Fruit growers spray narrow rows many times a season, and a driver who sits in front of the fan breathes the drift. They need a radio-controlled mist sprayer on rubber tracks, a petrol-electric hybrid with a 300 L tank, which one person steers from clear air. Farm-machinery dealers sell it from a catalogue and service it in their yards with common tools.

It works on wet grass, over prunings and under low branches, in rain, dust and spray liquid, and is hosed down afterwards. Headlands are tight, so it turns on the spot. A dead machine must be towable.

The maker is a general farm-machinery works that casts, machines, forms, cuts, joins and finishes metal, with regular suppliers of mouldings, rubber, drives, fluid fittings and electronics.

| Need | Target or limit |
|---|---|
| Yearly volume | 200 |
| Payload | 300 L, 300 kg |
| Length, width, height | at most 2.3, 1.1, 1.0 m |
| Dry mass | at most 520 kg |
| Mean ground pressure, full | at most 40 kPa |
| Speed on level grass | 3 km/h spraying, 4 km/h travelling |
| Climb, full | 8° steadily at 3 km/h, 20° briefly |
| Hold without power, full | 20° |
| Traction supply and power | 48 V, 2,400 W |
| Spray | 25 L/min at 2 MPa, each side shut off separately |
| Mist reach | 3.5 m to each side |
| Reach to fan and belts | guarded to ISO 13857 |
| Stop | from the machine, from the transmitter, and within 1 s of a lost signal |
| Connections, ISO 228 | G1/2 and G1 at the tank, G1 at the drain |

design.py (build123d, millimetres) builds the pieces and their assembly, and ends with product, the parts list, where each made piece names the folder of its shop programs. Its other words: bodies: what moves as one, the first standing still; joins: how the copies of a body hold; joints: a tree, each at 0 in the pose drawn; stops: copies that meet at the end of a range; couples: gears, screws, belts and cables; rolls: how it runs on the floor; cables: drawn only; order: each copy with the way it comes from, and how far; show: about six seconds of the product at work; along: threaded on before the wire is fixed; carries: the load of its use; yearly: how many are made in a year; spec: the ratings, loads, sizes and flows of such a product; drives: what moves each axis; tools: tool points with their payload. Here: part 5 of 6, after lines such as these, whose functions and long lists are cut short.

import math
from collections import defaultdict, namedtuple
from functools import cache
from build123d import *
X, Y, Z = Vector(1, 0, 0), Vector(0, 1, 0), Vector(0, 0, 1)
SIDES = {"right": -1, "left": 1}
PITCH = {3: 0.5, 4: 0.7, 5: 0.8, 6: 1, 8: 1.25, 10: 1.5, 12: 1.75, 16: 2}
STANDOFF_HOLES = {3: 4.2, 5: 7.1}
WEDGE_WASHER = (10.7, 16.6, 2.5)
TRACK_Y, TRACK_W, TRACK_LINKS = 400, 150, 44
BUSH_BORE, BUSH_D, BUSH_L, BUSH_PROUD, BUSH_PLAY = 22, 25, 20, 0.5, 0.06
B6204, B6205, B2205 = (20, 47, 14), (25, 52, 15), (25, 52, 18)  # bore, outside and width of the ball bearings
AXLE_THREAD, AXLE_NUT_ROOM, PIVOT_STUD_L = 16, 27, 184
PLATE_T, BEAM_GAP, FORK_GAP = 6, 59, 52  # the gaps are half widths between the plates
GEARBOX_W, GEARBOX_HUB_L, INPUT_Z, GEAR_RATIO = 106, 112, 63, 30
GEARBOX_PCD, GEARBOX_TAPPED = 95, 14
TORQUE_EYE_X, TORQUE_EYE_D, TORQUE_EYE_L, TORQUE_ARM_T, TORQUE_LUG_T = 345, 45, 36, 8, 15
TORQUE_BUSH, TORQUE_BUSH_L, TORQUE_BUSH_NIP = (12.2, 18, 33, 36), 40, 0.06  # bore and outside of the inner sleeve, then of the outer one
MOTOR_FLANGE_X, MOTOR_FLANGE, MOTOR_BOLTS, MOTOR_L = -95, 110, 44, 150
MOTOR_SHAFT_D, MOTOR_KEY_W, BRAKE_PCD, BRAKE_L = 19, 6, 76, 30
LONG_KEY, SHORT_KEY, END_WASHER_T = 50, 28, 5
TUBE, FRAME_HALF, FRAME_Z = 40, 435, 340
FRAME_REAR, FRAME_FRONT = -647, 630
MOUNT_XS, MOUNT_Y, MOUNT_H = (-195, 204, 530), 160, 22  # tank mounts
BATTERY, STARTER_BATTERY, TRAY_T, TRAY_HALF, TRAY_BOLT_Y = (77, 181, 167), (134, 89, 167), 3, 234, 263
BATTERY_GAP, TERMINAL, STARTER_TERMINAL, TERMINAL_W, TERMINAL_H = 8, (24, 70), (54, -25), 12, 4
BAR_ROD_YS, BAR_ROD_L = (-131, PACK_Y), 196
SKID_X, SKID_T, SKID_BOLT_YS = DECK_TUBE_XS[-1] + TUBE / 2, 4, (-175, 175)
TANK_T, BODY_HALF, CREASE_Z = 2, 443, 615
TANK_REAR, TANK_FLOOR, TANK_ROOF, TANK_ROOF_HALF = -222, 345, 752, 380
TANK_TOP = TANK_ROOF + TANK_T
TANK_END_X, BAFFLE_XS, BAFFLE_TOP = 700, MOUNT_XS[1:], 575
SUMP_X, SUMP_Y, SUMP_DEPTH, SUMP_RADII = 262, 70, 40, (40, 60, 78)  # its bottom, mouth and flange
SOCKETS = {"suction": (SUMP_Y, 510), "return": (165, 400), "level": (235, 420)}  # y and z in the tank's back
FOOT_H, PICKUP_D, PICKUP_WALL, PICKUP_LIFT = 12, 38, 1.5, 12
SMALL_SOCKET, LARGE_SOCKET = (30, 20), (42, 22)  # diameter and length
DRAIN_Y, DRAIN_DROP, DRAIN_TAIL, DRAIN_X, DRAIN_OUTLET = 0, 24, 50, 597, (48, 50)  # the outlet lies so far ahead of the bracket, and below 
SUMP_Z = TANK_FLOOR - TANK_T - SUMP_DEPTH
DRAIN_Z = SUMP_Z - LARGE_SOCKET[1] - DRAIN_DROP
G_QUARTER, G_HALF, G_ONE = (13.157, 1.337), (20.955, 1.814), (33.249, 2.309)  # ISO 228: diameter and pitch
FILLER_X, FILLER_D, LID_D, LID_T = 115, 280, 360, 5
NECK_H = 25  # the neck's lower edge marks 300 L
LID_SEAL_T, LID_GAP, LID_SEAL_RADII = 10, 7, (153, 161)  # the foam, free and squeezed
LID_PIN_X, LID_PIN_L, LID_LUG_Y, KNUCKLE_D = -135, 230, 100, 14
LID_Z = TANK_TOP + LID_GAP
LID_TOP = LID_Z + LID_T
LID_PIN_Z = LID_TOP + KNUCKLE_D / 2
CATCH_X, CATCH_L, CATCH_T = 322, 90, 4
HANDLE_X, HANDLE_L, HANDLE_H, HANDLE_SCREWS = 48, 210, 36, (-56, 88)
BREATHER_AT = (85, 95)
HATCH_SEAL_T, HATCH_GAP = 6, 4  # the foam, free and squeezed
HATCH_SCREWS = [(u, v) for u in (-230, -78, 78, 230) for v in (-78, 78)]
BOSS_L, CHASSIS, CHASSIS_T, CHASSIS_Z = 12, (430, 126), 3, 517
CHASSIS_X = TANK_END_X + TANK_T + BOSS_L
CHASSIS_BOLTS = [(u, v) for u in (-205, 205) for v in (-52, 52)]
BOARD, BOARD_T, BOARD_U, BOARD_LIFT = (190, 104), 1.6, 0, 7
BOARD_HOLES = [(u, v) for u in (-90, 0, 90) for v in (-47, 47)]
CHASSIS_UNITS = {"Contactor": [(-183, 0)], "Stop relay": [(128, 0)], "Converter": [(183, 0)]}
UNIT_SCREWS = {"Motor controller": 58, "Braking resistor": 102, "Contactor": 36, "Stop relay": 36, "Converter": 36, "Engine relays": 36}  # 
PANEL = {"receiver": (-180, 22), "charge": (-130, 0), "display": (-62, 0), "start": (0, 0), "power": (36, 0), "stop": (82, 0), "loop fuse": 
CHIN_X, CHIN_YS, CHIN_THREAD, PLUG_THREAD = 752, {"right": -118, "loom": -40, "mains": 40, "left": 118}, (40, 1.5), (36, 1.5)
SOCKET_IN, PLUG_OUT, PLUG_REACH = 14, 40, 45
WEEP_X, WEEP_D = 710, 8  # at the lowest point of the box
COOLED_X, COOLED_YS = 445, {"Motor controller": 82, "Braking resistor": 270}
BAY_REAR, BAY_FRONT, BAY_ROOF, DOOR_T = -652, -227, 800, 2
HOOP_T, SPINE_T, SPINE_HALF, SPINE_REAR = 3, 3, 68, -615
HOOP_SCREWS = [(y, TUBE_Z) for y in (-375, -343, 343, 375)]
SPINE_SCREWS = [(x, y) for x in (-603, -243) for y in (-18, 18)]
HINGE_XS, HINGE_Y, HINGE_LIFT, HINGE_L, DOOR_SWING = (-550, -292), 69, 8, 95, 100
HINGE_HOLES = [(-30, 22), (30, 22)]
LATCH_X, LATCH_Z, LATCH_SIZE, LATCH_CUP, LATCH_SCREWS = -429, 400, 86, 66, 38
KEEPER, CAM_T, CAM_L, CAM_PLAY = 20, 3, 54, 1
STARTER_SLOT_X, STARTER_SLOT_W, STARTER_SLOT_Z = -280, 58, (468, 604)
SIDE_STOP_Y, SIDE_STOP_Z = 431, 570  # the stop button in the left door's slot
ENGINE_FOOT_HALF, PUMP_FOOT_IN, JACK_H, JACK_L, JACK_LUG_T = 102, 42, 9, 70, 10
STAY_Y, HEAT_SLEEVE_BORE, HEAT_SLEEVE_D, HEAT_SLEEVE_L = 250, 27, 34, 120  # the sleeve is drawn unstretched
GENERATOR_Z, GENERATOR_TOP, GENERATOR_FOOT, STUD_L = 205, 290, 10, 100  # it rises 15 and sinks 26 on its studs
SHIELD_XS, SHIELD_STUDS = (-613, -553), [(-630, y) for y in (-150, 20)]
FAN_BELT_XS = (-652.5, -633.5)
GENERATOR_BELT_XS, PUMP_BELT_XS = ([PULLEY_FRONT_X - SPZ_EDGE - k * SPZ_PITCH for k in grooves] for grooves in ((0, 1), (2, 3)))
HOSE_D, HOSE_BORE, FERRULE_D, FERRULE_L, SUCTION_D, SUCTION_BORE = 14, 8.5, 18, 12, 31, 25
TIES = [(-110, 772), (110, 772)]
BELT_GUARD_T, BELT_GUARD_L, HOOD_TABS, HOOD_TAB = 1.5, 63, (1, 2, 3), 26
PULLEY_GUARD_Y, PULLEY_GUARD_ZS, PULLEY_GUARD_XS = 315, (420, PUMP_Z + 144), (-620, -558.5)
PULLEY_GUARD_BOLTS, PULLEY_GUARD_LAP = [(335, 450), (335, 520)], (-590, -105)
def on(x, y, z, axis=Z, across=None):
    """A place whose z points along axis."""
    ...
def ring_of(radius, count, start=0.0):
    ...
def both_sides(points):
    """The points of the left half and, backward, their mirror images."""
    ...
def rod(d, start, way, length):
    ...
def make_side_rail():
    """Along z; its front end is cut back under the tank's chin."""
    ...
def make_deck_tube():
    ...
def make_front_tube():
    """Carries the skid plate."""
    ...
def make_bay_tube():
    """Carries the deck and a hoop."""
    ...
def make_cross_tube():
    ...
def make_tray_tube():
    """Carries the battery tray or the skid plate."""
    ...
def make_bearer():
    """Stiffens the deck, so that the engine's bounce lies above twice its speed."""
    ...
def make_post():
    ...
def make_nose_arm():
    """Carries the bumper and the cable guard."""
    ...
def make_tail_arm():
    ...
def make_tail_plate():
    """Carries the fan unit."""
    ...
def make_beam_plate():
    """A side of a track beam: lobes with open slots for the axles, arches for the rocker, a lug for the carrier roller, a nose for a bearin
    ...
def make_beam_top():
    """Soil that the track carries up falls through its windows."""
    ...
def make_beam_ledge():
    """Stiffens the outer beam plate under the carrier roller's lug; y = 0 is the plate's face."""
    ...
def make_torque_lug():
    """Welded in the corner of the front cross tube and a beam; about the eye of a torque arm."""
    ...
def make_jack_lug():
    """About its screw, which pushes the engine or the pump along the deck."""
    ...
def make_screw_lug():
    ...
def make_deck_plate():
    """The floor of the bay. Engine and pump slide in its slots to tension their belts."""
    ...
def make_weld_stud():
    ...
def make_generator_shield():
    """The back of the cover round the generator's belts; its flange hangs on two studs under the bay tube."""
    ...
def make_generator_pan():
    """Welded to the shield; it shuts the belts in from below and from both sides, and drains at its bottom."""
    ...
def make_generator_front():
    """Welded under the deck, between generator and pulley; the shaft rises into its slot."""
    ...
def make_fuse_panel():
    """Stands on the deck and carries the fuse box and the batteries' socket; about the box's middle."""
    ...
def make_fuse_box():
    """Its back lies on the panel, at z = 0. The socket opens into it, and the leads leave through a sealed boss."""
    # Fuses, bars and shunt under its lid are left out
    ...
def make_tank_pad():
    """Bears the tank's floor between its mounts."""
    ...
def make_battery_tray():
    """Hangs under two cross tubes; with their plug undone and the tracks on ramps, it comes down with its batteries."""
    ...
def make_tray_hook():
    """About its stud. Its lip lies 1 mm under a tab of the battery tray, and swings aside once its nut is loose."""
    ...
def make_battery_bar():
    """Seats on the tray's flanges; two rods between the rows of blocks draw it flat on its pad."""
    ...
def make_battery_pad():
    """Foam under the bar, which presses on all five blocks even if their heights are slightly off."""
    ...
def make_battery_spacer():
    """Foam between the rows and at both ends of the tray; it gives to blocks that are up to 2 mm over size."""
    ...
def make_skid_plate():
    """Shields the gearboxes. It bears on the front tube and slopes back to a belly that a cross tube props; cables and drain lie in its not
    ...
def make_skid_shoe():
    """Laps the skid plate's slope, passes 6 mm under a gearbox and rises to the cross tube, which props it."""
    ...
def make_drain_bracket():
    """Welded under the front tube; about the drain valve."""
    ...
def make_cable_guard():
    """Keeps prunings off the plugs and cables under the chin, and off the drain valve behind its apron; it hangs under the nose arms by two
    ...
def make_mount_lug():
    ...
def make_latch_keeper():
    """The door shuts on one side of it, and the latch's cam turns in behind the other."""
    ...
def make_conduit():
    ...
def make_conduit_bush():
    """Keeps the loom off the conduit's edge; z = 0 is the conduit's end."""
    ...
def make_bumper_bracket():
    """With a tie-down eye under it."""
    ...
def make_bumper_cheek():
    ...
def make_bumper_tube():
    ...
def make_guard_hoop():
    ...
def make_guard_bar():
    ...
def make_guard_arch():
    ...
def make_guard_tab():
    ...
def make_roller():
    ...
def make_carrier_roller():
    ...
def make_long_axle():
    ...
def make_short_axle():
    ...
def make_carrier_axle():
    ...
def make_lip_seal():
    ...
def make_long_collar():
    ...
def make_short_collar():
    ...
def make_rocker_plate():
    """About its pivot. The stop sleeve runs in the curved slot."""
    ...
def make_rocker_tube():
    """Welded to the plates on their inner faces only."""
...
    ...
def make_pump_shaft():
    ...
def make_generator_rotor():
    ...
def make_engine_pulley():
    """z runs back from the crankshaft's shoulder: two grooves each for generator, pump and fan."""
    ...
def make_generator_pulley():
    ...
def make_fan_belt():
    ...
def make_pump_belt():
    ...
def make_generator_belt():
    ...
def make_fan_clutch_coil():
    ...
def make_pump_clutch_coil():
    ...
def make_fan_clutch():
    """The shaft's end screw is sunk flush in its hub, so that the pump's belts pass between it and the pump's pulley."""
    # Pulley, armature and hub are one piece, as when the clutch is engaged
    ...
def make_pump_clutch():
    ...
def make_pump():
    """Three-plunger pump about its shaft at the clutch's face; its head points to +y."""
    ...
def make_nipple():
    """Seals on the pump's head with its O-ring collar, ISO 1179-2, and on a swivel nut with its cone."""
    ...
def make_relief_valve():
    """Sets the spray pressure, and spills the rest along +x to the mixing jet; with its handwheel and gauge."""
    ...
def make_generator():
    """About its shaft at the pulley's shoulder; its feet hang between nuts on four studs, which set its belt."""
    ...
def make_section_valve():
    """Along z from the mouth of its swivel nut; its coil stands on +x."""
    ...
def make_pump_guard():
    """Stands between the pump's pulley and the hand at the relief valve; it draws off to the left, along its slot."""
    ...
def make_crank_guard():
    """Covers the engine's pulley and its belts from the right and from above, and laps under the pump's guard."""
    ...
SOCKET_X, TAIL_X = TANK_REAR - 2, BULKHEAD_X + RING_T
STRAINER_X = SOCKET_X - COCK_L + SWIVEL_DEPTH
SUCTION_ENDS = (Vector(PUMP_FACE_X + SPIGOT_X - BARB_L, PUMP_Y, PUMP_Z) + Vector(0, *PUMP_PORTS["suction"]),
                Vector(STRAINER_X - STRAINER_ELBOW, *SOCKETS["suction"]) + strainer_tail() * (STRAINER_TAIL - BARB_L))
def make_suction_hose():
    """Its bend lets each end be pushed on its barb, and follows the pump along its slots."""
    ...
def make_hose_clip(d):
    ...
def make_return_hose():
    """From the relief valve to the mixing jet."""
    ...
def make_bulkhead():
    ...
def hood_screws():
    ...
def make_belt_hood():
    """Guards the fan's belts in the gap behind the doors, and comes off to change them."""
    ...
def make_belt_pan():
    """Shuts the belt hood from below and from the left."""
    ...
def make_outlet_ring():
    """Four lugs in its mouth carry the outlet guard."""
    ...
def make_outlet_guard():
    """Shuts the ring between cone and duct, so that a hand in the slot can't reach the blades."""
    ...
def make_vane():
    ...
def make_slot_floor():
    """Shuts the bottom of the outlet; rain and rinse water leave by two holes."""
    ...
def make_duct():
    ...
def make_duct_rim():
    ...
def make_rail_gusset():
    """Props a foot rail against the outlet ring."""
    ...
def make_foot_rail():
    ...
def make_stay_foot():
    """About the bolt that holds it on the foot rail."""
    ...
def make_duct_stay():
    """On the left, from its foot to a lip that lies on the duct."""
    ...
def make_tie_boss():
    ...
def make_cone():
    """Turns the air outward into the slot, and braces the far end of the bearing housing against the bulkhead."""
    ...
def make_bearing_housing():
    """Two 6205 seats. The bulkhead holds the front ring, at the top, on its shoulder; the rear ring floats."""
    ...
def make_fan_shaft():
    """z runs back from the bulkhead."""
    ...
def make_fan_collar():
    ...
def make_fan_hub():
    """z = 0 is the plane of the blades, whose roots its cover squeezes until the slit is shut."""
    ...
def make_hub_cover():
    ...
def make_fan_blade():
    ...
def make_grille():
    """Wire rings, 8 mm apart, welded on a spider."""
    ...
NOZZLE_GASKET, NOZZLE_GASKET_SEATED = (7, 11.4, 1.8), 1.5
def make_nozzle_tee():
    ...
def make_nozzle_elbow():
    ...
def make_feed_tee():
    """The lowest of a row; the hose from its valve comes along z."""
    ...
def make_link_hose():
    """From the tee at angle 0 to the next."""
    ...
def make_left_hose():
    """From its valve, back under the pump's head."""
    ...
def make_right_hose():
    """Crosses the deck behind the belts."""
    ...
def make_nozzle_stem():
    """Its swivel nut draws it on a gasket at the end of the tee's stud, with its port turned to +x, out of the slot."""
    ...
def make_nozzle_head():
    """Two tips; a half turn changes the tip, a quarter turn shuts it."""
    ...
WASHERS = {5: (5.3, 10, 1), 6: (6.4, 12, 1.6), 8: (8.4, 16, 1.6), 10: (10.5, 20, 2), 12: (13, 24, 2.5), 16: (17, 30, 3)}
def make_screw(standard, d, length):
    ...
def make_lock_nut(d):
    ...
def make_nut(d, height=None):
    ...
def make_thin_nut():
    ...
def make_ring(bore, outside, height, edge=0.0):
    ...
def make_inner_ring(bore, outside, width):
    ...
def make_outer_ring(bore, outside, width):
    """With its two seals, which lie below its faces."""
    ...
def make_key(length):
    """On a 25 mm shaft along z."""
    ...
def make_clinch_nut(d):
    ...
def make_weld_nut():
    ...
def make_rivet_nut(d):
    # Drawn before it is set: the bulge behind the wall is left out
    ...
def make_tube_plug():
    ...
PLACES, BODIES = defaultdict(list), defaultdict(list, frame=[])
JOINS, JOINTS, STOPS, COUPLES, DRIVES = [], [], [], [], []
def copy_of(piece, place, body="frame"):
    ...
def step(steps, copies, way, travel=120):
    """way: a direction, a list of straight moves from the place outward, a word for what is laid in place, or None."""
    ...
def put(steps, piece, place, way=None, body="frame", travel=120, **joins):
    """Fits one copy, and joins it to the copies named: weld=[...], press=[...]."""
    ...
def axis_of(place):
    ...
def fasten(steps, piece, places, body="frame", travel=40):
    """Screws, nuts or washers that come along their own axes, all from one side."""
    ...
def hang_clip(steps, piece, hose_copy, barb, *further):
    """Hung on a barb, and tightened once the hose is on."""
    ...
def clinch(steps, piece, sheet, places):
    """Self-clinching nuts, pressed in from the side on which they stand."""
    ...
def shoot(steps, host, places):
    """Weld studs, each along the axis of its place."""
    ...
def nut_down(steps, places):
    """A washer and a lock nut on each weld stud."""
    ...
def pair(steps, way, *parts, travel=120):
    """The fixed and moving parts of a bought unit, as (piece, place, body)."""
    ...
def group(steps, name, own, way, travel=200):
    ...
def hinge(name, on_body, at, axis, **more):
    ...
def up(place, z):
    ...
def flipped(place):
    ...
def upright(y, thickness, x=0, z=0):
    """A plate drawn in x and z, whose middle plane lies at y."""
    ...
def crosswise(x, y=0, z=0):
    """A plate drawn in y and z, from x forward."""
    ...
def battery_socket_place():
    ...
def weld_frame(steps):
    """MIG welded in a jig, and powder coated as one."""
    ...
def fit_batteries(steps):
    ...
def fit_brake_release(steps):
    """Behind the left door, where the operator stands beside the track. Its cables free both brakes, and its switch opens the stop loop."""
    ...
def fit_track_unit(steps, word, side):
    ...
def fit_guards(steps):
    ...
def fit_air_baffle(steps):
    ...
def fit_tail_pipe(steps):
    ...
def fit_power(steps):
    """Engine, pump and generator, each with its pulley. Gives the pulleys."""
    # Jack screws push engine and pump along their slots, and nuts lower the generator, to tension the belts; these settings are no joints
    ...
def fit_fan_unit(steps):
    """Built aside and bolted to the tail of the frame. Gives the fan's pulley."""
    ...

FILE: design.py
def fit_belts(steps, pulleys):
    # The belts are endless: they are laid on over the engine pulley's free end, the innermost first, with engine and pump slid inward, not wound
    for joint, xs in (("generator", GENERATOR_BELT_XS), ("pump", PUMP_BELT_XS), ("fan", FAN_BELT_XS[::-1])):
        belts = [put(steps, f"{joint.capitalize()} belt", crosswise(x), "wound") for x in xs]
        COUPLES.append({"follows": joint, "drive": "crank", "between": [pulleys[joint], pulleys["crank"]], "belt": belts[0]})
    own = []
    shield = put(own, "Generator shield", Location())
    put(own, "Generator pan", Location(), X, weld=[shield])
    group(steps, "generator cover", own, -Z, 300)
    nut_down(steps, [on(x, y, FRAME_Z - TUBE - BELT_GUARD_T, -Z) for x, y in SHIELD_STUDS])
    put(steps, "Belt hood", on(TAIL_X, 0, 0), [Z * 30, X * 42, -Y * 600])
    step(steps, [copy_of("Bolt M6x10", on(TAIL_X + BELT_GUARD_T, y, z, X)) for y, z in hood_screws()], [X * 20, Z * 40, X * 35, -Y * 600])
    own, lap = [], on(*PULLEY_GUARD_LAP, PULLEY_GUARD_ZS[1])
    clinch(own, "Clinch nut M6", put(own, "Crank guard", Location()), [flipped(up(lap, -BELT_GUARD_T))])
    group(steps, "crank guard", own, -Y, 400)
    put(steps, "Pump guard", Location(), Y, travel=600)
    fasten(steps, "Bolt M6x10", [on(FRAME_REAR + BELT_GUARD_T, y, z, X) for y, z in both_sides(PULLEY_GUARD_BOLTS)])
    fasten(steps, "Bolt M6x10", [up(lap, BELT_GUARD_T)])

def cooled_place(piece, side):
    """Under the tank's floor, looking down, with its y outward."""
    return on(COOLED_X, side * COOLED_YS[piece], TANK_FLOOR - TANK_T, -Z, -X * side)


def cooled_studs():
    return [cooled_place(piece, side) * Pos(0, way * UNIT_SCREWS[piece], 0) for piece in COOLED_YS for side in SIDES.values() for way in (-1, 1)]


def weld_tank(steps):
    """TIG welded, leak tested and painted outside. The end wall is welded all round and dye tested while back and roof are still off."""
    here, back_x = Location(), TANK_REAR + 1
    floor = put(steps, "Tank floor", here)
    sump = put(steps, "Sump", on(SUMP_X, SUMP_Y, SUMP_Z), -Z, weld=[floor])
    put(steps, "Large socket", on(SUMP_X, SUMP_Y, SUMP_Z, -Z), -Z, weld=[sump])
    for x in MOUNT_XS:
        for side in SIDES.values():
            put(steps, "Tank foot", on(x, side * MOUNT_Y, MOUNT_Z + MOUNT_H), -Z, weld=[floor])
    shoot(steps, floor, cooled_studs())
    shells, nose = [put(steps, f"{word.capitalize()} shell", here, Y * side, weld=[floor]) for word, side in SIDES.items()], []
    for (word, side), shell in zip(SIDES.items(), shells):
        way = (Z + X + Y * side).normalized()
        cheek = put(steps, f"{word.capitalize()} cheek", here, way, weld=[shell])
        nose += [cheek, put(steps, f"{word.capitalize()} corner", here, way, weld=[shell, cheek])]
    own = []
    hood = put(own, "Tank hood", here)
    for u, v in HATCH_SCREWS:
        put(own, "Standoff M5", nose_face().location * Pos(u, v, 0), -nose_face().z_dir, travel=10, press=[hood])
    group(steps, "hood", own, (X * 2 + Z).normalized())
    JOINS.extend([hood, other, "weld"] for other in (floor, *nose))
    own = []
    end = put(own, "Tank end", crosswise(TANK_END_X), weld=[floor, *shells, *nose, hood])
    for u, v in CHASSIS_BOLTS:
        put(own, "Chassis boss", crosswise(TANK_END_X + TANK_T, u, CHASSIS_Z + v), X, weld=[end])
    group(steps, "end wall", own, -X, 1000)
    baffles = [put(steps, "Tank baffle", crosswise(x), -X, travel=800, weld=shells) for x in reversed(BAFFLE_XS)]
    own = []
    back = put(own, "Tank back", crosswise(back_x), weld=[floor, *shells])
    sockets = {name: put(own, "Large socket" if name == "suction" else "Small socket", crosswise(SOCKET_X, *at), -X, weld=[back]) for name, at in SOCKETS.items()}
    pipe = put(own, "Pickup pipe", crosswise(PICKUP_XS[0], *SOCKETS["suction"]), X, weld=[sockets["suction"], baffles[-1]])
    group(steps, "back", own, -X, 500)
    own = []
    bend = put(own, "Pickup bend", on(PICKUP_XS[1], *SOCKETS["suction"]), weld=[pipe])
    put(own, "Pickup leg", on(SUMP_X, SUMP_Y, SUMP_Z + PICKUP_LIFT), -Z, weld=[bend])
    group(steps, "pickup", own, Z, 460)
    own = []
    roof = put(own, "Tank roof", here, weld=[*shells, back, hood])
    put(own, "Filler neck", on(FILLER_X, 0, TANK_ROOF - NECK_H), -Z, weld=[roof])
    for way in (-1, 1):
        put(own, "Roof bow", crosswise(FILLER_X + way * (FILLER_D / 2 + 8) - TANK_T / 2), -Z, weld=[roof])
    group(steps, "roof", own, Z)
    put(steps, "Catch boss", on(CATCH_X, 0, TANK_TOP), Z, weld=[roof])
    return [put(steps, "Lid lug", upright(side * (LID_LUG_Y + HOOP_T / 2), HOOP_T, LID_PIN_X, LID_PIN_Z), Z, weld=[roof]) for side in SIDES.values()], roof


def fit_lid(steps, lugs, roof):
    """Nylon washers brake its fall; past centre it stays open. Its seal is drawn free."""
    own, pin = [], on(LID_PIN_X, 0, LID_PIN_Z, Y)
    put(steps, "Filler basket", on(FILLER_X, 0, TANK_TOP), Z, travel=200, rests=[roof])
    lid = put(own, "Tank lid", on(FILLER_X, 0, LID_Z), body="lid")
    knuckle = put(own, "Lid knuckle", pin, Z, "lid", weld=[lid])
    seal = put(own, "Lid seal", on(FILLER_X, 0, TANK_TOP - (LID_SEAL_T - LID_GAP) / 2), -Z, "lid", glue=[lid])
    handle = put(own, "Lid handle", on(HANDLE_X, 0, LID_TOP), Z, "lid")
    fasten(own, "Bolt M8x16", [on(HANDLE_X + x, 0, LID_Z, -Z) for x in HANDLE_SCREWS], "lid")
    put(own, "Breather", on(*BREATHER_AT, LID_TOP), Z, "lid")
    fasten(own, "Breather nut", [on(*BREATHER_AT, LID_Z, -Z)], "lid")
    group(steps, "lid", own, Z)
    washers = [put(steps, "Nylon washer M8", up(end, KNUCKLE_HALF), Z, travel=40) for end in (pin, flipped(pin))]
    put(steps, "Lid pin", up(pin, LID_PIN_L / 2), Y, travel=260)
    for end in (pin, flipped(pin)):
        fasten(steps, "Lock nut M8", [up(end, LID_LUG_Y + HOOP_T)])
    edge = Vector(BAY_FRONT - LID_PIN_X, BAY_ROOF - LID_PIN_Z)  # the open lid leans on the spine by its handle
    swing = round(math.degrees(math.atan2(edge.Y, edge.X) - math.asin((LID_TOP + HANDLE_H - LID_PIN_Z) / edge.length)), 1)
    pivot = on(CATCH_X, 0, LID_TOP)
    catch = put(steps, "Lid catch", pivot, Z, "lid catch")
    friction = fasten(steps, "Nylon washer M6", [up(pivot, CATCH_T)])[0]
    fasten(steps, "Button screw M6x16", [up(pivot, CATCH_T + WASHERS[6][2])])
    hinge("lid catch", "frame", pivot.position, Z, holds_by=[friction, catch])
    hinge("lid", "frame", pin.position, -Y, range=[0, swing], after={"lid catch": 90}, holds_by=[washers[0], knuckle])
    STOPS.extend([{"joint": "lid", "at": 0, "between": [seal, roof]}, {"joint": "lid", "at": swing, "between": [handle, "Spine-1"]}])


def fit_electrics(steps):
    for piece in COOLED_YS:
        for side in SIDES.values():
            put(steps, piece, cooled_place(piece, side), -Z, travel=40)
    nut_down(steps, [up(place, 3) for place in cooled_studs()])
    weep = chin_place(0, WEEP_X)
    put(steps, "Weep valve", weep, axis_of(weep), travel=20, press=["Tank floor-1"])
    for place in map(chin_place, CHIN_YS.values()):
        put(steps, "Chin socket", place, axis_of(place), travel=30)
        put(steps, "Socket nut", flipped(place), [axis_of(place) * -20, X * 25 + Z * 95, X * 150])
    own, plate = [], crosswise(CHASSIS_X, 0, CHASSIS_Z)
    chassis = put(own, "Chassis plate", plate)
    for u, v in BOARD_HOLES:
        put(own, "Standoff M3", plate * Pos(BOARD_U + u, v, 0), -X, travel=20, press=[chassis])
    clinch(own, "Clinch nut M4", chassis, [flipped(plate * Pos(u, v, 0)) for name in CHASSIS_UNITS for u, v in unit_screws(name)])
    put(own, "Control board", plate * Pos(BOARD_U, 0, CHASSIS_T + BOARD_LIFT), X)
    fasten(own, "Pan screw M3x6", [plate * Pos(BOARD_U + u, v, CHASSIS_T + BOARD_LIFT + BOARD_T) for u, v in BOARD_HOLES])
    for name, places in CHASSIS_UNITS.items():
        for u, v in places:
            put(own, name, plate * Pos(u, v, CHASSIS_T), X)
        fasten(own, "Pan screw M4x10", [plate * Pos(u, v, CHASSIS_T + 3) for u, v in unit_screws(name)])
    group(steps, "electrics", own, X)
    fasten(steps, "Bolt M6x10", [plate * Pos(u, v, CHASSIS_T) for u, v in CHASSIS_BOLTS])
    own, lid, out = [], nose_face(TANK_T + HATCH_GAP).location, nose_face().z_dir
    cover = put(own, "Hatch lid", lid)
    put(own, "Hatch seal", up(lid, -(HATCH_SEAL_T + HATCH_GAP) / 2), -out, glue=[cover])  # drawn free; the lid seats on the standoffs
    for name, piece in (("display", "Battery display"), ("breaker", "Breaker"), ("receiver", "Receiver")):
        put(own, piece, lid * Pos(*PANEL[name], 0), -out)
        fasten(own, "Pan screw M4x10", [lid * Pos(u, v, TANK_T) for u, v in panel_screws(name)])
    for name, piece in PANEL_ROUNDS.items():
        put(own, piece, lid * Pos(*PANEL[name], TANK_T), out)
        fasten(own, "Button nut", [flipped(lid * Pos(*PANEL[name], 0))])
    group(steps, "hatch", own, out)
    fasten(steps, "Nylon washer M5", [lid * Pos(u, v, TANK_T) for u, v in HATCH_SCREWS])
    fasten(steps, "Button screw M5x10", [lid * Pos(u, v, TANK_T + WASHERS[5][2]) for u, v in HATCH_SCREWS])


def fit_tank(steps):
    own, mounts = [], [(x, side * MOUNT_Y) for x in MOUNT_XS for side in SIDES.values()]
    lugs, roof = weld_tank(own)
    for x, y in mounts:
        put(own, "Rubber mount", on(x, y, MOUNT_Z), -Z, travel=30)
    put(own, "Drain elbow", on(SUMP_X, SUMP_Y, SUMP_Z - LARGE_SOCKET[1], -Z), -Z, travel=30)  # with thread sealant, and turned until it points forward
    hang_clip(own, "Drain clip", "Drain hose-1", on(*DRAIN_ENDS[0], X, -Z))
    fit_lid(own, lugs, roof)
    fit_electrics(own)
    group(steps, "tank", own, Z, 600)
    for x, y in mounts:
        put(steps, "Bolt M10x16", on(x, y, MOUNT_Z - PLATE_T, -Z), [-Z * 24, Y * (math.copysign(100, y) - y), -Z * 270])
    for name, piece in (("return", "Mixing jet"), ("level", "Level switch")):
        put(steps, piece, on(SOCKET_X, *SOCKETS[name], -X), [-X * 90, Z * 500])
    put(steps, "Suction valve", on(SOCKET_X, *SOCKETS["suction"], -X), [-X * 26, Y * 230, Z * 400])
    put(steps, "Strainer", on(STRAINER_X, *SOCKETS["suction"], -X), [-X * 14, Y * 20, Z * 400])
    for place in map(chin_place, CHIN_YS.values()):
        put(steps, "Chin plug", place, axis_of(place), travel=20)
    drain = on(DRAIN_X, DRAIN_Y, DRAIN_Z, X, -Z)
    put(steps, "Drain valve", drain, X, travel=60)
    fasten(steps, "Drain nut", [flipped(up(drain, -SKID_T))], travel=50)
    hang_clip(steps, "Drain clip", "Drain hose-1", on(*DRAIN_ENDS[1], -X, -Z))
    put(steps, "Drain cap", drain * on(DRAIN_OUTLET[1], 0, DRAIN_OUTLET[0], X), -Z, travel=20)


def fit_hoses(steps):
    # The pressure hoses end in crimped swivel ferrules, which are drawn as part of the fittings
    put(steps, "Right hose", Location(), "threaded", crimp=["Section valve-1", "Feed tee-2"])
    put(steps, "Left hose", Location(), "threaded", crimp=["Section valve-2", "Feed tee-1"])
    put(steps, "Return hose", Location(), "threaded", crimp=["Relief valve-1", "Mixing jet-1"])
    hang_clip(steps, "Hose clip", "Suction hose-1", on(*SUCTION_ENDS[0], X))
    hang_clip(steps, "Hose clip", "Suction hose-1", on(*SUCTION_ENDS[1], strainer_tail(), -X), Y * 30, Z * 500)
    put(steps, "Suction hose", Location(), "threaded", press=["Pump-1", "Strainer-1"])
    put(steps, "Drain hose", Location(), "threaded", press=["Drain elbow-1", "Drain valve-1"])
    put(steps, "Battery plug", battery_socket_place(), [-Y * 22, -Z * 110, -Y * 60, -Z * 280])  # it comes up from the tray through the deck


def fit_hoop(steps, piece, x, way, screws):
    own = []
    arch = put(own, piece, on(x, 0, 0, Z, -way))
    clinch(own, "Clinch nut M6", arch, [on(u, v, BAY_ROOF - SPINE_T - HOOP_T, -Z) for u, v in screws])
    if piece == "Rear hoop":
        clinch(own, "Clinch nut M6", arch, [on(x - HOOP_T, y, z, -X) for y, z in both_sides(PULLEY_GUARD_BOLTS)])
    else:
        put(own, "Stop bracket", upright(SIDE_STOP_Y + HOOP_T / 2, HOOP_T, STARTER_SLOT_X, SIDE_STOP_Z), -X, weld=[arch])
        put(own, "Stop button", on(STARTER_SLOT_X, SIDE_STOP_Y + HOOP_T, SIDE_STOP_Z, Y), Y)
        fasten(own, "Button nut", [on(STARTER_SLOT_X, SIDE_STOP_Y, SIDE_STOP_Z, -Y)])
    group(steps, piece.lower(), own, Z if piece == "Rear hoop" else [X * 12, Z * 520], 520)
    fasten(steps, "Bolt M6x16", [on(x + way.X * HOOP_T, y, z, way) for y, z in HOOP_SCREWS])


def fit_doors(steps):
    fasten(steps, "Bolt M8x20", [on(FRAME_REAR, y, z, X) for y, z in TIES])
    own = []
    clinch(own, "Clinch nut M6", put(own, "Spine", on(0, 0, BAY_ROOF)), [on(x, y, BAY_ROOF - SPINE_T, -Z) for x, y in spine_nuts()])
    group(steps, "spine", own, Z)
    fasten(steps, "Button screw M6x12", [on(x, y, BAY_ROOF) for x, y in SPINE_SCREWS])
    for k, (word, side) in enumerate(SIDES.items(), 1):
        name, latch, out, own = f"{word} door", f"{word} latch", Y * side, []
        door = put(own, f"{word.capitalize()} door", Location(), body=name)
        put(own, "Slot visor", on(STARTER_SLOT_X, side * (BODY_HALF + DOOR_T), STARTER_SLOT_Z[1], Z, X * side), out, name, weld=[door])
        face = on(LATCH_X, side * (BODY_HALF + DOOR_T), LATCH_Z, out)
        handle, pins = on(*face.position, out, -Z), [on(x, side * HINGE_Y, BAY_ROOF + HINGE_LIFT, Z, X * side) for x in HINGE_XS]
        grip = pair(own, out, ("Latch cup", face, name), ("Latch handle", handle, latch))
        fasten(own, "Pan screw M4x6", [flipped(face * Pos(u, v, -DOOR_T)) for u, v in latch_screws()], name)
        put(own, "Latch cam", up(handle, -LATCH_GRIP - CAM_T), -out, latch)
        fasten(own, "Pan screw M5x10", [flipped(up(handle, -LATCH_GRIP - CAM_T))], latch)
        for pin in pins:
            fixed, moving = pair(own, Z, ("Fixed leaf", pin, "frame"), ("Moving leaf", pin, name), travel=40)
            fasten(own, "Button screw M6x16", [pin * Pos(u, v, 5 - HINGE_LIFT) for u, v in HINGE_HOLES], name)
            fasten(own, "Lock nut M6", [flipped(pin * Pos(u, v, -HINGE_LIFT - DOOR_T)) for u, v in HINGE_HOLES], name)
        group(steps, name, own, [Z * 25, out * 400])
        fasten(steps, "Button screw M6x12", [pin * Pos(u, -v, 5 - HINGE_LIFT) for pin in pins for u, v in HINGE_HOLES])
        hinge(name, "frame", pins[0].position, X * side, range=[0, DOOR_SWING], after={latch: 90}, holds_by=[fixed, moving])
        hinge(latch, name, face.position, out, holds_by=grip)
        STOPS.extend([{"joint": name, "at": 0, "between": [door, f"Latch keeper-{k}"]}, {"joint": name, "at": DOOR_SWING, "between": [moving, fixed]}])


MOUNT_Z = TANK_FLOOR - TANK_T - FOOT_H - MOUNT_H


def order_of_assembly():
    steps = []
    weld_frame(steps)
    fit_batteries(steps)
    for word, side in SIDES.items():
        fit_track_unit(steps, word, side)
    fit_hoop(steps, "Rear hoop", FRAME_REAR, -X, SPINE_SCREWS[:2])
    pulleys = {"fan": fit_fan_unit(steps), **fit_power(steps)}
    fit_air_baffle(steps)
    fit_hoop(steps, "Front hoop", BAY_FRONT - HOOP_T, X, SPINE_SCREWS[2:])
    fit_belts(steps, pulleys)
    fit_tank(steps)
    fit_hoses(steps)
    fit_guards(steps)
    fit_brake_release(steps)
    fit_tail_pipe(steps)
    fit_doors(steps)
    return steps


ORDER = order_of_assembly()


def copies(piece, shape):
    return [place * shape for place in PLACES[piece]]


if __name__ == "__main__":
    assembly = Compound(children=[
        *copies("Side rail", make_side_rail()),  # Side rail
        *copies("Bay tube", make_bay_tube()),  # Bay tube
        *copies("Deck tube", make_deck_tube()),  # Deck tube
        *copies("Front tube", make_front_tube()),  # Front tube
        *copies("Deck plate", make_deck_plate()),  # Deck plate
        *copies("Bearer", make_bearer()),  # Bearer
        *copies("Weld stud", rod(12, (0, 0, 0), -Z, STUD_L)),  # Weld stud
        *copies("Weld stud M6", make_weld_stud()),  # Weld stud M6
        *copies("Jack lug", make_jack_lug()),  # Jack lug
        *copies("Weld nut", make_weld_nut()),  # Weld nut
        *copies("Generator shield", make_generator_shield()),  # Generator shield
        *copies("Generator pan", make_generator_pan()),  # Generator pan
        *copies("Generator front", make_generator_front()),  # Generator front
        *copies("Fuse panel", make_fuse_panel()),  # Fuse panel
        *copies("Drain bracket", make_drain_bracket()),  # Drain bracket
        *copies("Conduit", make_conduit()),  # Conduit
        *copies("Conduit bush", make_conduit_bush()),  # Conduit bush
        *copies("Mount lug", make_mount_lug()),  # Mount lug
        *copies("Nose arm", make_nose_arm()),  # Nose arm
        *copies("Bumper bracket", make_bumper_bracket()),  # Bumper bracket
        *copies("Tail arm", make_tail_arm()),  # Tail arm
        *copies("Tail plate", make_tail_plate()),  # Tail plate
        *copies("Latch keeper", make_latch_keeper()),  # Latch keeper
        *copies("Post", make_post()),  # Post
        *copies("Cross tube", make_cross_tube()),  # Cross tube
        *copies("Tray tube", make_tray_tube()),  # Tray tube
        *copies("Beam plate", make_beam_plate()),  # Beam plate
        *copies("Torque lug", make_torque_lug()),  # Torque lug
        *copies("Beam top", make_beam_top()),  # Beam top
        *copies("Beam ledge", make_beam_ledge()),  # Beam ledge
        *copies("Screw lug", make_screw_lug()),  # Screw lug
        *copies("Tank pad", make_tank_pad()),  # Tank pad
        *copies("Battery tray", make_battery_tray()),  # Battery tray
        *copies("Tray hook", make_tray_hook()),  # Tray hook
        *copies("Battery", make_battery()),  # Battery
        *copies("Starter battery", make_starter_battery()),  # Starter battery
        *copies("Battery spacer", make_battery_spacer()),  # Battery spacer
        *copies("Battery bar", make_battery_bar()),  # Battery bar
        *copies("Battery pad", make_battery_pad()),  # Battery pad
        *copies("Battery rod", rod(6, (0, 0, 0), -Z, BAR_ROD_L)),  # Battery rod
        *copies("Terminal fuse", make_terminal_fuse()),  # Terminal fuse
        *copies("Fuse box", make_fuse_box()),  # Fuse box
        *copies("Battery socket", make_chin_socket()),  # Battery socket
        *copies("Battery plug", make_chin_plug()),  # Battery plug
        *copies("Terminal boot", make_terminal_boot()),  # Terminal boot
        *copies("Slider", make_slider()),  # Slider
        *copies("Slider nut", make_slider_nut()),  # Slider nut
        *copies("Fork web", make_fork_web()),  # Fork web
        *copies("Fork arm", make_fork_arm()),  # Fork arm
        *copies("Slider stop", make_slider_stop()),  # Slider stop
        *copies("Idler hub", make_idler_hub()),  # Idler hub
        *copies("Idler disc", make_idler_disc()),  # Idler disc
        *copies("Short axle", make_short_axle()),  # Short axle
        *copies("Short collar", make_short_collar()),  # Short collar
        *copies("Lip seal", make_lip_seal()),  # Lip seal
        *copies("Slider guide", make_slider_guide()),  # Slider guide
        *copies("Roller", make_roller()),  # Roller
        *copies("Long axle", make_long_axle()),  # Long axle
        *copies("Long collar", make_long_collar()),  # Long collar
        *copies("Rocker tube", make_rocker_tube()),  # Rocker tube
        *copies("Rocker plate", make_rocker_plate()),  # Rocker plate
        *copies("Bush", make_ring(BUSH_BORE, BUSH_D + 0.04, BUSH_L)),  # Bush
        *copies("Pivot sleeve", make_pivot_sleeve()),  # Pivot sleeve
        *copies("Stop sleeve", make_stop_sleeve()),  # Stop sleeve
        *copies("Pivot stud", rod(AXLE_THREAD, (0, 0, 0), -Z, PIVOT_STUD_L)),  # Pivot stud
        *copies("Carrier roller", make_carrier_roller()),  # Carrier roller
        *copies("Carrier axle", make_carrier_axle()),  # Carrier axle
        *copies("Gearbox", make_gearbox()),  # Gearbox
        *copies("Gearbox output", make_gearbox_output()),  # Gearbox output
        *copies("Gearbox input", make_gearbox_input()),  # Gearbox input
        *copies("Track motor", make_track_motor()),  # Track motor
        *copies("Motor rotor", make_motor_rotor()),  # Motor rotor
        *copies("Motor brake", make_motor_brake()),  # Motor brake
        *copies("Brake disc", make_brake_disc()),  # Brake disc
        *copies("Release base", make_release_base()),  # Release base
        *copies("Release lever", make_release_lever()),  # Release lever
        *copies("Torque arm", make_torque_arm()),  # Torque arm
        *copies("Torque eye", make_torque_eye()),  # Torque eye
        *copies("Inner sleeve", make_inner_sleeve()),  # Inner sleeve
        *copies("Outer sleeve", make_outer_sleeve()),  # Outer sleeve
        *copies("Torque bush", make_torque_bush()),  # Torque bush
        *copies("Sprocket hub", make_sprocket_hub()),  # Sprocket hub
        *copies("Sprocket", make_sprocket()),  # Sprocket
        *copies("Drive shaft", make_drive_shaft()),  # Drive shaft
        *copies("Drive spacer", make_drive_spacer()),  # Drive spacer
        *copies("End washer", make_end_washer()),  # End washer
        *copies("Wedge-lock washer", make_ring(*WEDGE_WASHER)),  # Wedge-lock washer
        *copies("Bearing cap", make_bearing_cap()),  # Bearing cap
        *copies("Shaft washer", make_shaft_washer()),  # Shaft washer
        *copies("Track", make_track()),  # Track
        *copies("Rear hoop", make_rear_hoop()),  # Rear hoop
        *copies("Bulkhead", make_bulkhead()),  # Bulkhead
        *copies("Belt pan", make_belt_pan()),  # Belt pan
        *copies("Tie boss", make_tie_boss()),  # Tie boss
        *copies("Slot floor", make_slot_floor()),  # Slot floor
        *copies("Vane", make_vane()),  # Vane
        *copies("Outlet ring", make_outlet_ring()),  # Outlet ring
        *copies("Duct", make_duct()),  # Duct
        *copies("Foot rail", make_foot_rail()),  # Foot rail
        *copies("Rail gusset", make_rail_gusset()),  # Rail gusset
        *copies("Stay foot", make_stay_foot()),  # Stay foot
        *copies("Duct stay", make_duct_stay()),  # Duct stay
        *copies("Duct rim", make_duct_rim()),  # Duct rim
        *copies("Bearing housing", make_bearing_housing()),  # Bearing housing
        *copies("Fan shaft", make_fan_shaft()),  # Fan shaft
        *copies("Fan collar", make_fan_collar()),  # Fan collar
        *copies("Fan clutch coil", make_fan_clutch_coil()),  # Fan clutch coil
        *copies("Fan clutch", make_fan_clutch()),  # Fan clutch
        *copies("Cone", make_cone()),  # Cone
        *copies("Outlet guard", make_outlet_guard()),  # Outlet guard
        *copies("Feed tee", make_feed_tee()),  # Feed tee
        *copies("Nozzle nut", back_nut(19, G_QUARTER, 5)),  # Nozzle nut
        *copies("Nozzle gasket", make_ring(*NOZZLE_GASKET)),  # Nozzle gasket
        *copies("Nozzle stem", make_nozzle_stem()),  # Nozzle stem
        *copies("Nozzle head", make_nozzle_head()),  # Nozzle head
        *copies("Nozzle tee", make_nozzle_tee()),  # Nozzle tee
        *copies("Link hose", make_link_hose()),  # Link hose
        *copies("Nozzle elbow", make_nozzle_elbow()),  # Nozzle elbow
        *copies("Fan hub", make_fan_hub()),  # Fan hub
        *copies("Fan blade", make_fan_blade()),  # Fan blade
        *copies("Hub cover", make_hub_cover()),  # Hub cover
        *copies("Grille", make_grille()),  # Grille
        *copies("Guard hoop", make_guard_hoop()),  # Guard hoop
        *copies("Guard bar", make_guard_bar()),  # Guard bar
        *copies("Guard arch", make_guard_arch()),  # Guard arch
        *copies("Guard tab", make_guard_tab()),  # Guard tab
        *copies("Engine", make_engine()),  # Engine
        *copies("Crankshaft", make_crankshaft()),  # Crankshaft

        *copies("Air baffle", make_air_baffle()),  # Air baffle
        *copies("Engine relays", make_engine_relays()),  # Engine relays
        *copies("Rope handle", make_rope_handle()),  # Rope handle
        *copies("Grommet", make_grommet()),  # Grommet
        *copies("Engine pulley", make_engine_pulley()),  # Engine pulley
        *copies("Pump", make_pump()),  # Pump
        *copies("Pump shaft", make_pump_shaft()),  # Pump shaft
        *copies("Pump clutch coil", make_pump_clutch_coil()),  # Pump clutch coil
        *copies("Pump clutch", make_pump_clutch()),  # Pump clutch
        *copies("Nipple", make_nipple()),  # Nipple
        *copies("Section valve", make_section_valve()),  # Section valve
        *copies("Relief valve", make_relief_valve()),  # Relief valve
        *copies("Pipe flange", make_pipe_flange()),  # Pipe flange
        *copies("Tail pipe", make_tail_pipe()),  # Tail pipe
        *copies("Pipe stay", make_pipe_stay()),  # Pipe stay
        *copies("Heat sleeve", make_ring(HEAT_SLEEVE_BORE, HEAT_SLEEVE_D, HEAT_SLEEVE_L)),  # Heat sleeve
        *copies("Generator", make_generator()),  # Generator
        *copies("Generator rotor", make_generator_rotor()),  # Generator rotor
        *copies("Generator pulley", make_generator_pulley()),  # Generator pulley
        *copies("Front hoop", make_front_hoop()),  # Front hoop
        *copies("Stop bracket", make_stop_bracket()),  # Stop bracket
        *copies("Fan belt", make_fan_belt()),  # Fan belt
        *copies("Pump belt", make_pump_belt()),  # Pump belt
        *copies("Generator belt", make_generator_belt()),  # Generator belt
        *copies("Belt hood", make_belt_hood()),  # Belt hood
        *copies("Crank guard", make_crank_guard()),  # Crank guard
        *copies("Pump guard", make_pump_guard()),  # Pump guard
        *copies("Skid plate", make_skid_plate()),  # Skid plate
        *copies("Skid shoe", make_skid_shoe()),  # Skid shoe
        *copies("Cable guard", make_cable_guard()),  # Cable guard
        *copies("Bumper tube", make_bumper_tube()),  # Bumper tube
        *copies("Bumper cheek", make_bumper_cheek()),  # Bumper cheek
        *copies("Tube plug", make_tube_plug()),  # Tube plug
        *copies("Tank roof", make_tank_roof()),  # Tank roof
        *copies("Left shell", make_left_shell()),  # Left shell
        *copies("Right shell", make_right_shell()),  # Right shell
        *copies("Filler neck", make_filler_neck()),  # Filler neck
        *copies("Roof bow", make_roof_bow()),  # Roof bow
        *copies("Tank baffle", make_tank_baffle()),  # Tank baffle
        *copies("Tank floor", make_tank_floor()),  # Tank floor
        *copies("Sump", make_sump()),  # Sump
        *copies("Small socket", make_small_socket()),  # Small socket
        *copies("Tank foot", make_tank_foot()),  # Tank foot
        *copies("Tank back", make_tank_back()),  # Tank back
        *copies("Large socket", make_large_socket()),  # Large socket
        *copies("Pickup pipe", make_pickup_pipe()),  # Pickup pipe
        *copies("Pickup bend", make_pickup_bend()),  # Pickup bend
        *copies("Pickup leg", make_pickup_leg()),  # Pickup leg
        *copies("Tank end", make_tank_end()),  # Tank end
        *copies("Chassis boss", make_chassis_boss()),  # Chassis boss
        *copies("Right cheek", make_right_cheek()),  # Right cheek
        *copies("Left cheek", make_left_cheek()),  # Left cheek
        *copies("Right corner", make_right_corner()),  # Right corner
        *copies("Left corner", make_left_corner()),  # Left corner
        *copies("Tank hood", make_tank_hood()),  # Tank hood
        *copies("Catch boss", make_catch_boss()),  # Catch boss
        *copies("Lid lug", make_lid_lug()),  # Lid lug
        *copies("Rubber mount", make_rubber_mount()),  # Rubber mount
        *copies("Drain valve", make_drain_valve()),  # Drain valve
        *copies("Drain cap", make_drain_cap()),  # Drain cap
        *copies("Weep valve", make_weep_valve()),  # Weep valve
        *copies("Drain nut", back_nut(41, G_ONE, 8)),  # Drain nut
        *copies("Drain elbow", make_drain_elbow()),  # Drain elbow
        *copies("Drain hose", make_drain_hose()),  # Drain hose
        *copies("Drain clip", make_hose_clip(SUCTION_D)),  # Drain clip
        *copies("Filler basket", make_filler_basket()),  # Filler basket
        *copies("Tank lid", make_tank_lid()),  # Tank lid
        *copies("Lid knuckle", make_lid_knuckle()),  # Lid knuckle
        *copies("Lid seal", make_lid_seal()),  # Lid seal
        *copies("Lid handle", make_lid_handle()),  # Lid handle
        *copies("Breather", make_breather()),  # Breather
        *copies("Breather nut", make_thin_nut()),  # Breather nut
        *copies("Lid pin", rod(8, (0, 0, 0), -Z, LID_PIN_L)),  # Lid pin
        *copies("Lid catch", make_lid_catch()),  # Lid catch
        *copies("Chassis plate", make_chassis_plate()),  # Chassis plate
        *copies("Control board", make_control_board()),  # Control board
        *copies("Motor controller", make_motor_controller()),  # Motor controller
        *copies("Braking resistor", make_braking_resistor()),  # Braking resistor
        *copies("Contactor", make_contactor()),  # Contactor
        *copies("Converter", make_converter()),  # Converter
        *copies("Chin socket", make_chin_socket()),  # Chin socket
        *copies("Socket nut", back_nut(46, CHIN_THREAD, 7)),  # Socket nut
        *copies("Chin plug", make_chin_plug()),  # Chin plug
        *copies("Hatch lid", make_hatch_lid()),  # Hatch lid
        *copies("Hatch seal", make_hatch_seal()),  # Hatch seal
        *copies("Battery display", make_battery_display()),  # Battery display
        *copies("Breaker", make_breaker()),  # Breaker
        *copies("Receiver", make_receiver()),  # Receiver
        *copies("Push button", make_push_button()),  # Push button
        *copies("Button nut", make_thin_nut()),  # Button nut
        *copies("Stop button", make_stop_button()),  # Stop button
        *copies("Stop relay", make_stop_relay()),  # Stop relay
        *copies("Fuse holder", make_fuse_holder()),  # Fuse holder
        *copies("Loop fuse", make_fuse_holder()),  # Loop fuse
        *copies("Charge socket", make_charge_socket()),  # Charge socket
        *copies("Suction valve", make_suction_valve()),  # Suction valve
        *copies("Strainer", make_strainer()),  # Strainer
        *copies("Mixing jet", make_mixing_jet()),  # Mixing jet
        *copies("Level switch", make_level_switch()),  # Level switch
        *copies("Right hose", make_right_hose()),  # Right hose
        *copies("Left hose", make_left_hose()),  # Left hose
        *copies("Return hose", make_return_hose()),  # Return hose
        *copies("Hose clip", make_hose_clip(SUCTION_D)),  # Hose clip
        *copies("Suction hose", make_suction_hose()),  # Suction hose
        *copies("Spine", make_spine()),  # Spine
        *copies("Right door", make_right_door()),  # Right door
        *copies("Slot visor", make_slot_visor()),  # Slot visor
        *copies("Latch cup", make_latch_cup()),  # Latch cup
        *copies("Latch handle", make_latch_handle()),  # Latch handle
        *copies("Latch cam", make_latch_cam()),  # Latch cam
        *copies("Fixed leaf", make_fixed_leaf()),  # Fixed leaf
        *copies("Moving leaf", make_moving_leaf()),  # Moving leaf
        *copies("Left door", make_left_door()),  # Left door
        *copies("Bolt M6x10", make_screw("ISO4017", 6, 10)),  # Bolt M6x10
        *copies("Bolt M6x12", make_screw("ISO4017", 6, 12)),  # Bolt M6x12
        *copies("Bolt M6x14", make_screw("ISO4017", 6, 14)),  # Bolt M6x14
        *copies("Bolt M6x16", make_screw("ISO4017", 6, 16)),  # Bolt M6x16
        *copies("Bolt M6x35", make_screw("ISO4017", 6, 35)),  # Bolt M6x35
        *copies("Bolt M8x16", make_screw("ISO4017", 8, 16)),  # Bolt M8x16
        *copies("Bolt M8x20", make_screw("ISO4017", 8, 20)),  # Bolt M8x20
        *copies("Bolt M8x25", make_screw("ISO4017", 8, 25)),  # Bolt M8x25
        *copies("Bolt M8x70", make_screw("ISO4017", 8, JACK_L)),  # Bolt M8x70
        *copies("Bolt M10x16", make_screw("ISO4017", 10, 16)),  # Bolt M10x16
        *copies("Bolt M10x20", make_screw("ISO4017", 10, 20)),  # Bolt M10x20
        *copies("Bolt M10x25", make_screw("ISO4017", 10, 25)),  # Bolt M10x25
        *copies("Bolt M12x25", make_screw("ISO4017", 12, 25)),  # Bolt M12x25
        *copies("Bolt M12x55", make_screw("ISO4017", 12, 55)),  # Bolt M12x55
        *copies("Bolt M12x150", make_screw("ISO4017", 12, 150)),  # Bolt M12x150
        *copies("Bolt M16x130", make_screw("ISO4017", 16, 130)),  # Bolt M16x130
        *copies("Button screw M5x10", make_screw("ISO7380", 5, 10)),  # Button screw M5x10
        *copies("Button screw M6x12", make_screw("ISO7380", 6, 12)),  # Button screw M6x12
        *copies("Button screw M6x16", make_screw("ISO7380", 6, 16)),  # Button screw M6x16
        *copies("Cap screw M5x40", make_screw("ISO4762", 5, 40)),  # Cap screw M5x40
        *copies("Cap screw M6x35", make_screw("ISO4762", 6, 35)),  # Cap screw M6x35
        *copies("Cap screw M8x20", make_screw("ISO4762", 8, 20)),  # Cap screw M8x20
        *copies("Clinch nut M4", make_clinch_nut(4)),  # Clinch nut M4
        *copies("Clinch nut M6", make_clinch_nut(6)),  # Clinch nut M6
        *copies("Inner ring 6204", make_inner_ring(*B6204)),  # Inner ring 6204
        *copies("Inner ring 6205", make_inner_ring(*B6205)),  # Inner ring 6205
        *copies("Inner ring 2205", make_inner_ring(*B2205)),  # Inner ring 2205
        *copies("Key 8x7x28", make_key(SHORT_KEY)),  # Key 8x7x28
        *copies("Key 8x7x50", make_key(LONG_KEY)),  # Key 8x7x50
        *copies("Lock nut M6", make_lock_nut(6)),  # Lock nut M6
        *copies("Lock nut M8", make_lock_nut(8)),  # Lock nut M8
        *copies("Lock nut M10", make_lock_nut(10)),  # Lock nut M10
        *copies("Lock nut M12", make_lock_nut(12)),  # Lock nut M12
        *copies("Lock nut M16", make_lock_nut(16)),  # Lock nut M16
        *copies("Nut M8", make_nut(8)),  # Nut M8
        *copies("Nut M12", make_nut(12)),  # Nut M12
        *copies("Nylon washer M5", make_ring(*WASHERS[5])),  # Nylon washer M5
        *copies("Nylon washer M6", make_ring(*WASHERS[6])),  # Nylon washer M6
        *copies("Nylon washer M8", make_ring(*WASHERS[8])),  # Nylon washer M8
        *copies("Outer ring 6204", make_outer_ring(*B6204)),  # Outer ring 6204
        *copies("Outer ring 6205", make_outer_ring(*B6205)),  # Outer ring 6205
        *copies("Outer ring 2205", make_outer_ring(*B2205)),  # Outer ring 2205
        *copies("Pan screw M3x6", make_screw("ISO7045", 3, 6)),  # Pan screw M3x6
        *copies("Pan screw M4x6", make_screw("ISO7045", 4, 6)),  # Pan screw M4x6
        *copies("Pan screw M4x10", make_screw("ISO7045", 4, 10)),  # Pan screw M4x10
        *copies("Pan screw M5x10", make_screw("ISO7045", 5, 10)),  # Pan screw M5x10
        *copies("Rivet nut M6", make_rivet_nut(6)),  # Rivet nut M6
        *copies("Rivet nut M8", make_rivet_nut(8)),  # Rivet nut M8
        *copies("Standoff M3", make_ring(3, STANDOFF_HOLES[3], CHASSIS_T + BOARD_LIFT)),  # Standoff M3
        *copies("Standoff M5", make_ring(5, STANDOFF_HOLES[5], TANK_T + HATCH_GAP)),  # Standoff M5
        *copies("Thin nut M16", make_thin_nut()),  # Thin nut M16
        *copies("Washer M6", make_ring(*WASHERS[6])),  # Washer M6
        *copies("Washer M10", make_ring(*WASHERS[10])),  # Washer M10
        *copies("Washer M12", make_ring(*WASHERS[12])),  # Washer M12
        *copies("Washer M16", make_ring(*WASHERS[16])),  # Washer M16
    ])


# ---------------------------------------------------------------- What each piece is

GREY, BLACK, DARK, RED = "#8996a6 paint", "#1b1f24 paint", "#565f6a paint", "#b3202a paint"
S235, S355, DC01, C45, STAINLESS, ALUMINIUM = "mild steel S235", "structural steel S355", "steel DC01", "steel C45", "stainless steel 304", "aluminium 6061-T6"
MADE = [
    (S235, BLACK, ["Deck tube", "Front tube", "Bay tube", "Cross tube", "Tray tube", "Post", "Nose arm", "Tail arm", "Tail plate", "Conduit", "Deck plate", "Bearer", "Jack lug", "Fuse panel", "Drain bracket",
                   "Battery tray", "Tray hook", "Battery bar", "Latch keeper", "Beam top", "Beam ledge", "Torque lug", "Torque arm", "Torque eye", "Bumper bracket", "Bumper tube", "Guard hoop", "Guard bar", "Guard arch", "Guard tab",
                   "Idler disc", "Idler hub", "Slider nut", "Bearing cap", "Outlet guard"]),
    (S355, BLACK, ["Side rail", "Mount lug", "Beam plate", "Skid plate", "Skid shoe", "Screw lug", "Fork arm", "Fork web", "Slider", "Slider stop", "Slider guide"]),
    (S355, RED, ["Rocker plate", "Rocker tube"]),
    (S235, DARK, ["Bumper cheek", "Bulkhead", "Outlet ring", "Rail gusset", "Vane", "Slot floor", "Tie boss"]),
    (DC01, DARK, ["Belt hood", "Belt pan", "Crank guard", "Pump guard"]),
    (DC01, BLACK, ["Cable guard", "Air baffle", "Generator shield", "Generator pan", "Generator front"]),
    (S235, GREY, ["Duct", "Duct rim", "Foot rail", "Stay foot", "Duct stay", "Rear hoop", "Front hoop", "Stop bracket", "Spine", "Left door", "Right door"]),
    (DC01, GREY, ["Cone", "Slot visor"]),
    (C45, BLACK, ["Roller", "Sprocket hub"]),
    (C45, "#e8e8ea paint", ["Carrier roller"]),
    ("wear steel 450 HB", BLACK, ["Sprocket"]),
    (C45, "zinc steel", ["Long axle", "Short axle", "Carrier axle", "Drive shaft", "Fan shaft"]),
    (S355, "zinc steel", ["Stop sleeve"]),
    (S235, "zinc steel", ["Drive spacer", "Fan collar", "End washer", "Shaft washer", "Latch cam"]),
    (STAINLESS, GREY, ["Tank roof", "Left shell", "Right shell", "Tank floor", "Tank hood", "Left cheek", "Right cheek", "Left corner", "Right corner", "Tank back", "Tank lid", "Catch boss", "Lid catch", "Hatch lid"]),
    (STAINLESS, "stainless steel", ["Tank baffle", "Tank end", "Tank foot", "Small socket", "Large socket", "Chassis boss", "Lid lug", "Lid knuckle", "Tail pipe", "Pipe flange", "Pipe stay",
                                    "Filler neck", "Roof bow", "Sump", "Pickup pipe", "Pickup leg", "Long collar", "Short collar", "Pivot sleeve"]),
    (ALUMINIUM, "aluminium", ["Bearing housing", "Fan hub", "Hub cover", "Engine pulley", "Generator pulley", "Chassis plate"]),
    ("PA6-GF30", "#d8d8d4 plastic", ["Fan blade"]),
    ("rubber EPDM", "black rubber", ["Tank pad"]),
    ("foam", "black rubber", ["Lid seal", "Hatch seal", "Battery spacer", "Battery pad"]),  # closed-cell EPDM
    ("FR4", "green", ["Control board"]),
]


def thread(male, size, start, end):
    d, pitch = size if isinstance(size, tuple) else (size, PITCH[size])
    return {"male": male, "d": d, "pitch": pitch, "from": list(start), "to": list(end)}


def holes(d, points, start, end):
    return [thread(False, d, (u, v, start), (u, v, end)) for u, v in points]


def stud(size, length):
    return [thread(True, size, (0, 0, 0), (0, 0, -length))]


def unit(name, material, finish, grams, threads=()):
    return {"bought": name, "material": material, "finish": finish, "grams": grams, **({"threads": threads} if threads else {})}


ENGINE = "single-cylinder petrol engine 460 cm3, 10.2 kW at 3600 r/min, 9 kW continuous, with electric start, 12 V 10 A charge coil, automatic choke and electric throttle"
PUMP = "three-plunger pump 45 L/min, 3 MPa, with air chamber"
GENERATOR = "permanent-magnet generator 56 V 2.5 kW, with a charge regulator that has an input for the battery's current"
GEARBOX = f"helical-hypoid gearbox size 063, {GEAR_RATIO}:1, 200 N m, hollow shaft 25"
MOTOR = "brushless motor 48 V 1200 W at 3000 r/min, 4000 r/min at most, with Hall sensors, IP65"
BRAKE = "spring-applied brake 12 V 20 W, 6 N m, with cable release"
RELEASE = "hand lever for two Bowden cables, with a detent at each end and a two-pole switch, IP67"
TORQUE_BUSH_NAME = f"bonded rubber bush with inner and outer steel sleeves, 12 x {TORQUE_BUSH[3]} x {TORQUE_EYE_L} / {TORQUE_BUSH_L}"
FAN_CLUTCH, PUMP_CLUTCH = "magnetic clutch 12 V 45 W, two grooves B 132", "magnetic clutch 12 V 45 W, two grooves SPZ 265"
NOZZLE, HINGE, LATCH = "two-headed roll-over nozzle with ceramic tips and G1/4 swivel nut", "friction hinge 95 mm, 10 N m, with stop", "lockable recessed quarter-turn latch with T-handle"
BEARINGS = {"6204": ("sealed ball bearing 6204-2RS C3", 106), "6205": ("sealed ball bearing 6205-2RS", 128), "2205": ("sealed self-aligning ball bearing 2205-2RS", 163)}  # name and grams
SOCKET_THREADS = [thread(True, CHIN_THREAD, (0, 0, -SOCKET_IN), (0, 0, 0)), thread(True, PLUG_THREAD, (0, 0, 21), (0, 0, 5))]
# Buttons, breaker, float switch and valves are one piece each, without their moving part; suction, section and relief valves are drawn open
BOUGHT = {
    "Track": unit(f"rubber track {TRACK_W} x 60 x {TRACK_LINKS} with steel links", "rubber NR", "#202326 rubber", 14500),
    "Gearbox": unit(GEARBOX, "aluminium A380", "#3f4852 paint", 4300, [thread(False, 8, (MOTOR_FLANGE_X, y, INPUT_Z + z), (MOTOR_FLANGE_X + 12, y, INPUT_Z + z)) for y, z in motor_bolts()]
                    + [thread(False, 8, (x, side * GEARBOX_W / 2, z), (x, side * (GEARBOX_W / 2 - GEARBOX_TAPPED), z)) for x, z in gearbox_bolts() for side in SIDES.values()]),
    "Gearbox output": unit(GEARBOX, "case-hardening steel 16MnCr5", "steel", 1900),
    "Gearbox input": unit(GEARBOX, "case-hardening steel 16MnCr5", "steel", 900),
    "Track motor": unit(MOTOR, "aluminium 6063-T6", "#3f4852 paint", 4400, holes(5, ring_of(BRAKE_PCD / 2, 3), -MOTOR_L, 14 - MOTOR_L)),
    "Motor rotor": unit(MOTOR, C45, "steel", 2300),
    "Motor brake": unit(BRAKE, S235, BLACK, 1100),
    "Brake disc": unit(BRAKE, C45, "steel", 150),
    "Release base": unit(RELEASE, S235, "zinc steel", 130),
    "Release lever": unit(RELEASE, "PA6-GF30", "#b3202a plastic", 70),
    "Torque bush": unit(TORQUE_BUSH_NAME, "rubber NR", "black rubber", 24),
    "Inner sleeve": unit(TORQUE_BUSH_NAME, S235, "steel", 43),
    "Outer sleeve": unit(TORQUE_BUSH_NAME, S235, "steel", 47),
    **{f"{ring} ring {size}": unit(name, "bearing steel 100Cr6", "steel", round(share * grams)) for size, (name, grams) in BEARINGS.items() for ring, share in (("Outer", 0.7), ("Inner", 0.3))},
    "Lip seal": unit("shaft seal with dust lip ISO 6194, 28 x 47 x 5", "rubber NBR", "black rubber", 9),
    **{name: unit(title, "ABS", "#24272b plastic", grams, holes(5, poles, BATTERY[2] + TERMINAL_H, BATTERY[2] + TERMINAL_H - 12))
       for name, title, grams, poles in (("Battery", "lead battery 12 V 20 Ah", 6200, PACK_POLES), ("Starter battery", "lead starter battery 12 V 14 Ah", 4400, STARTER_POLES))},
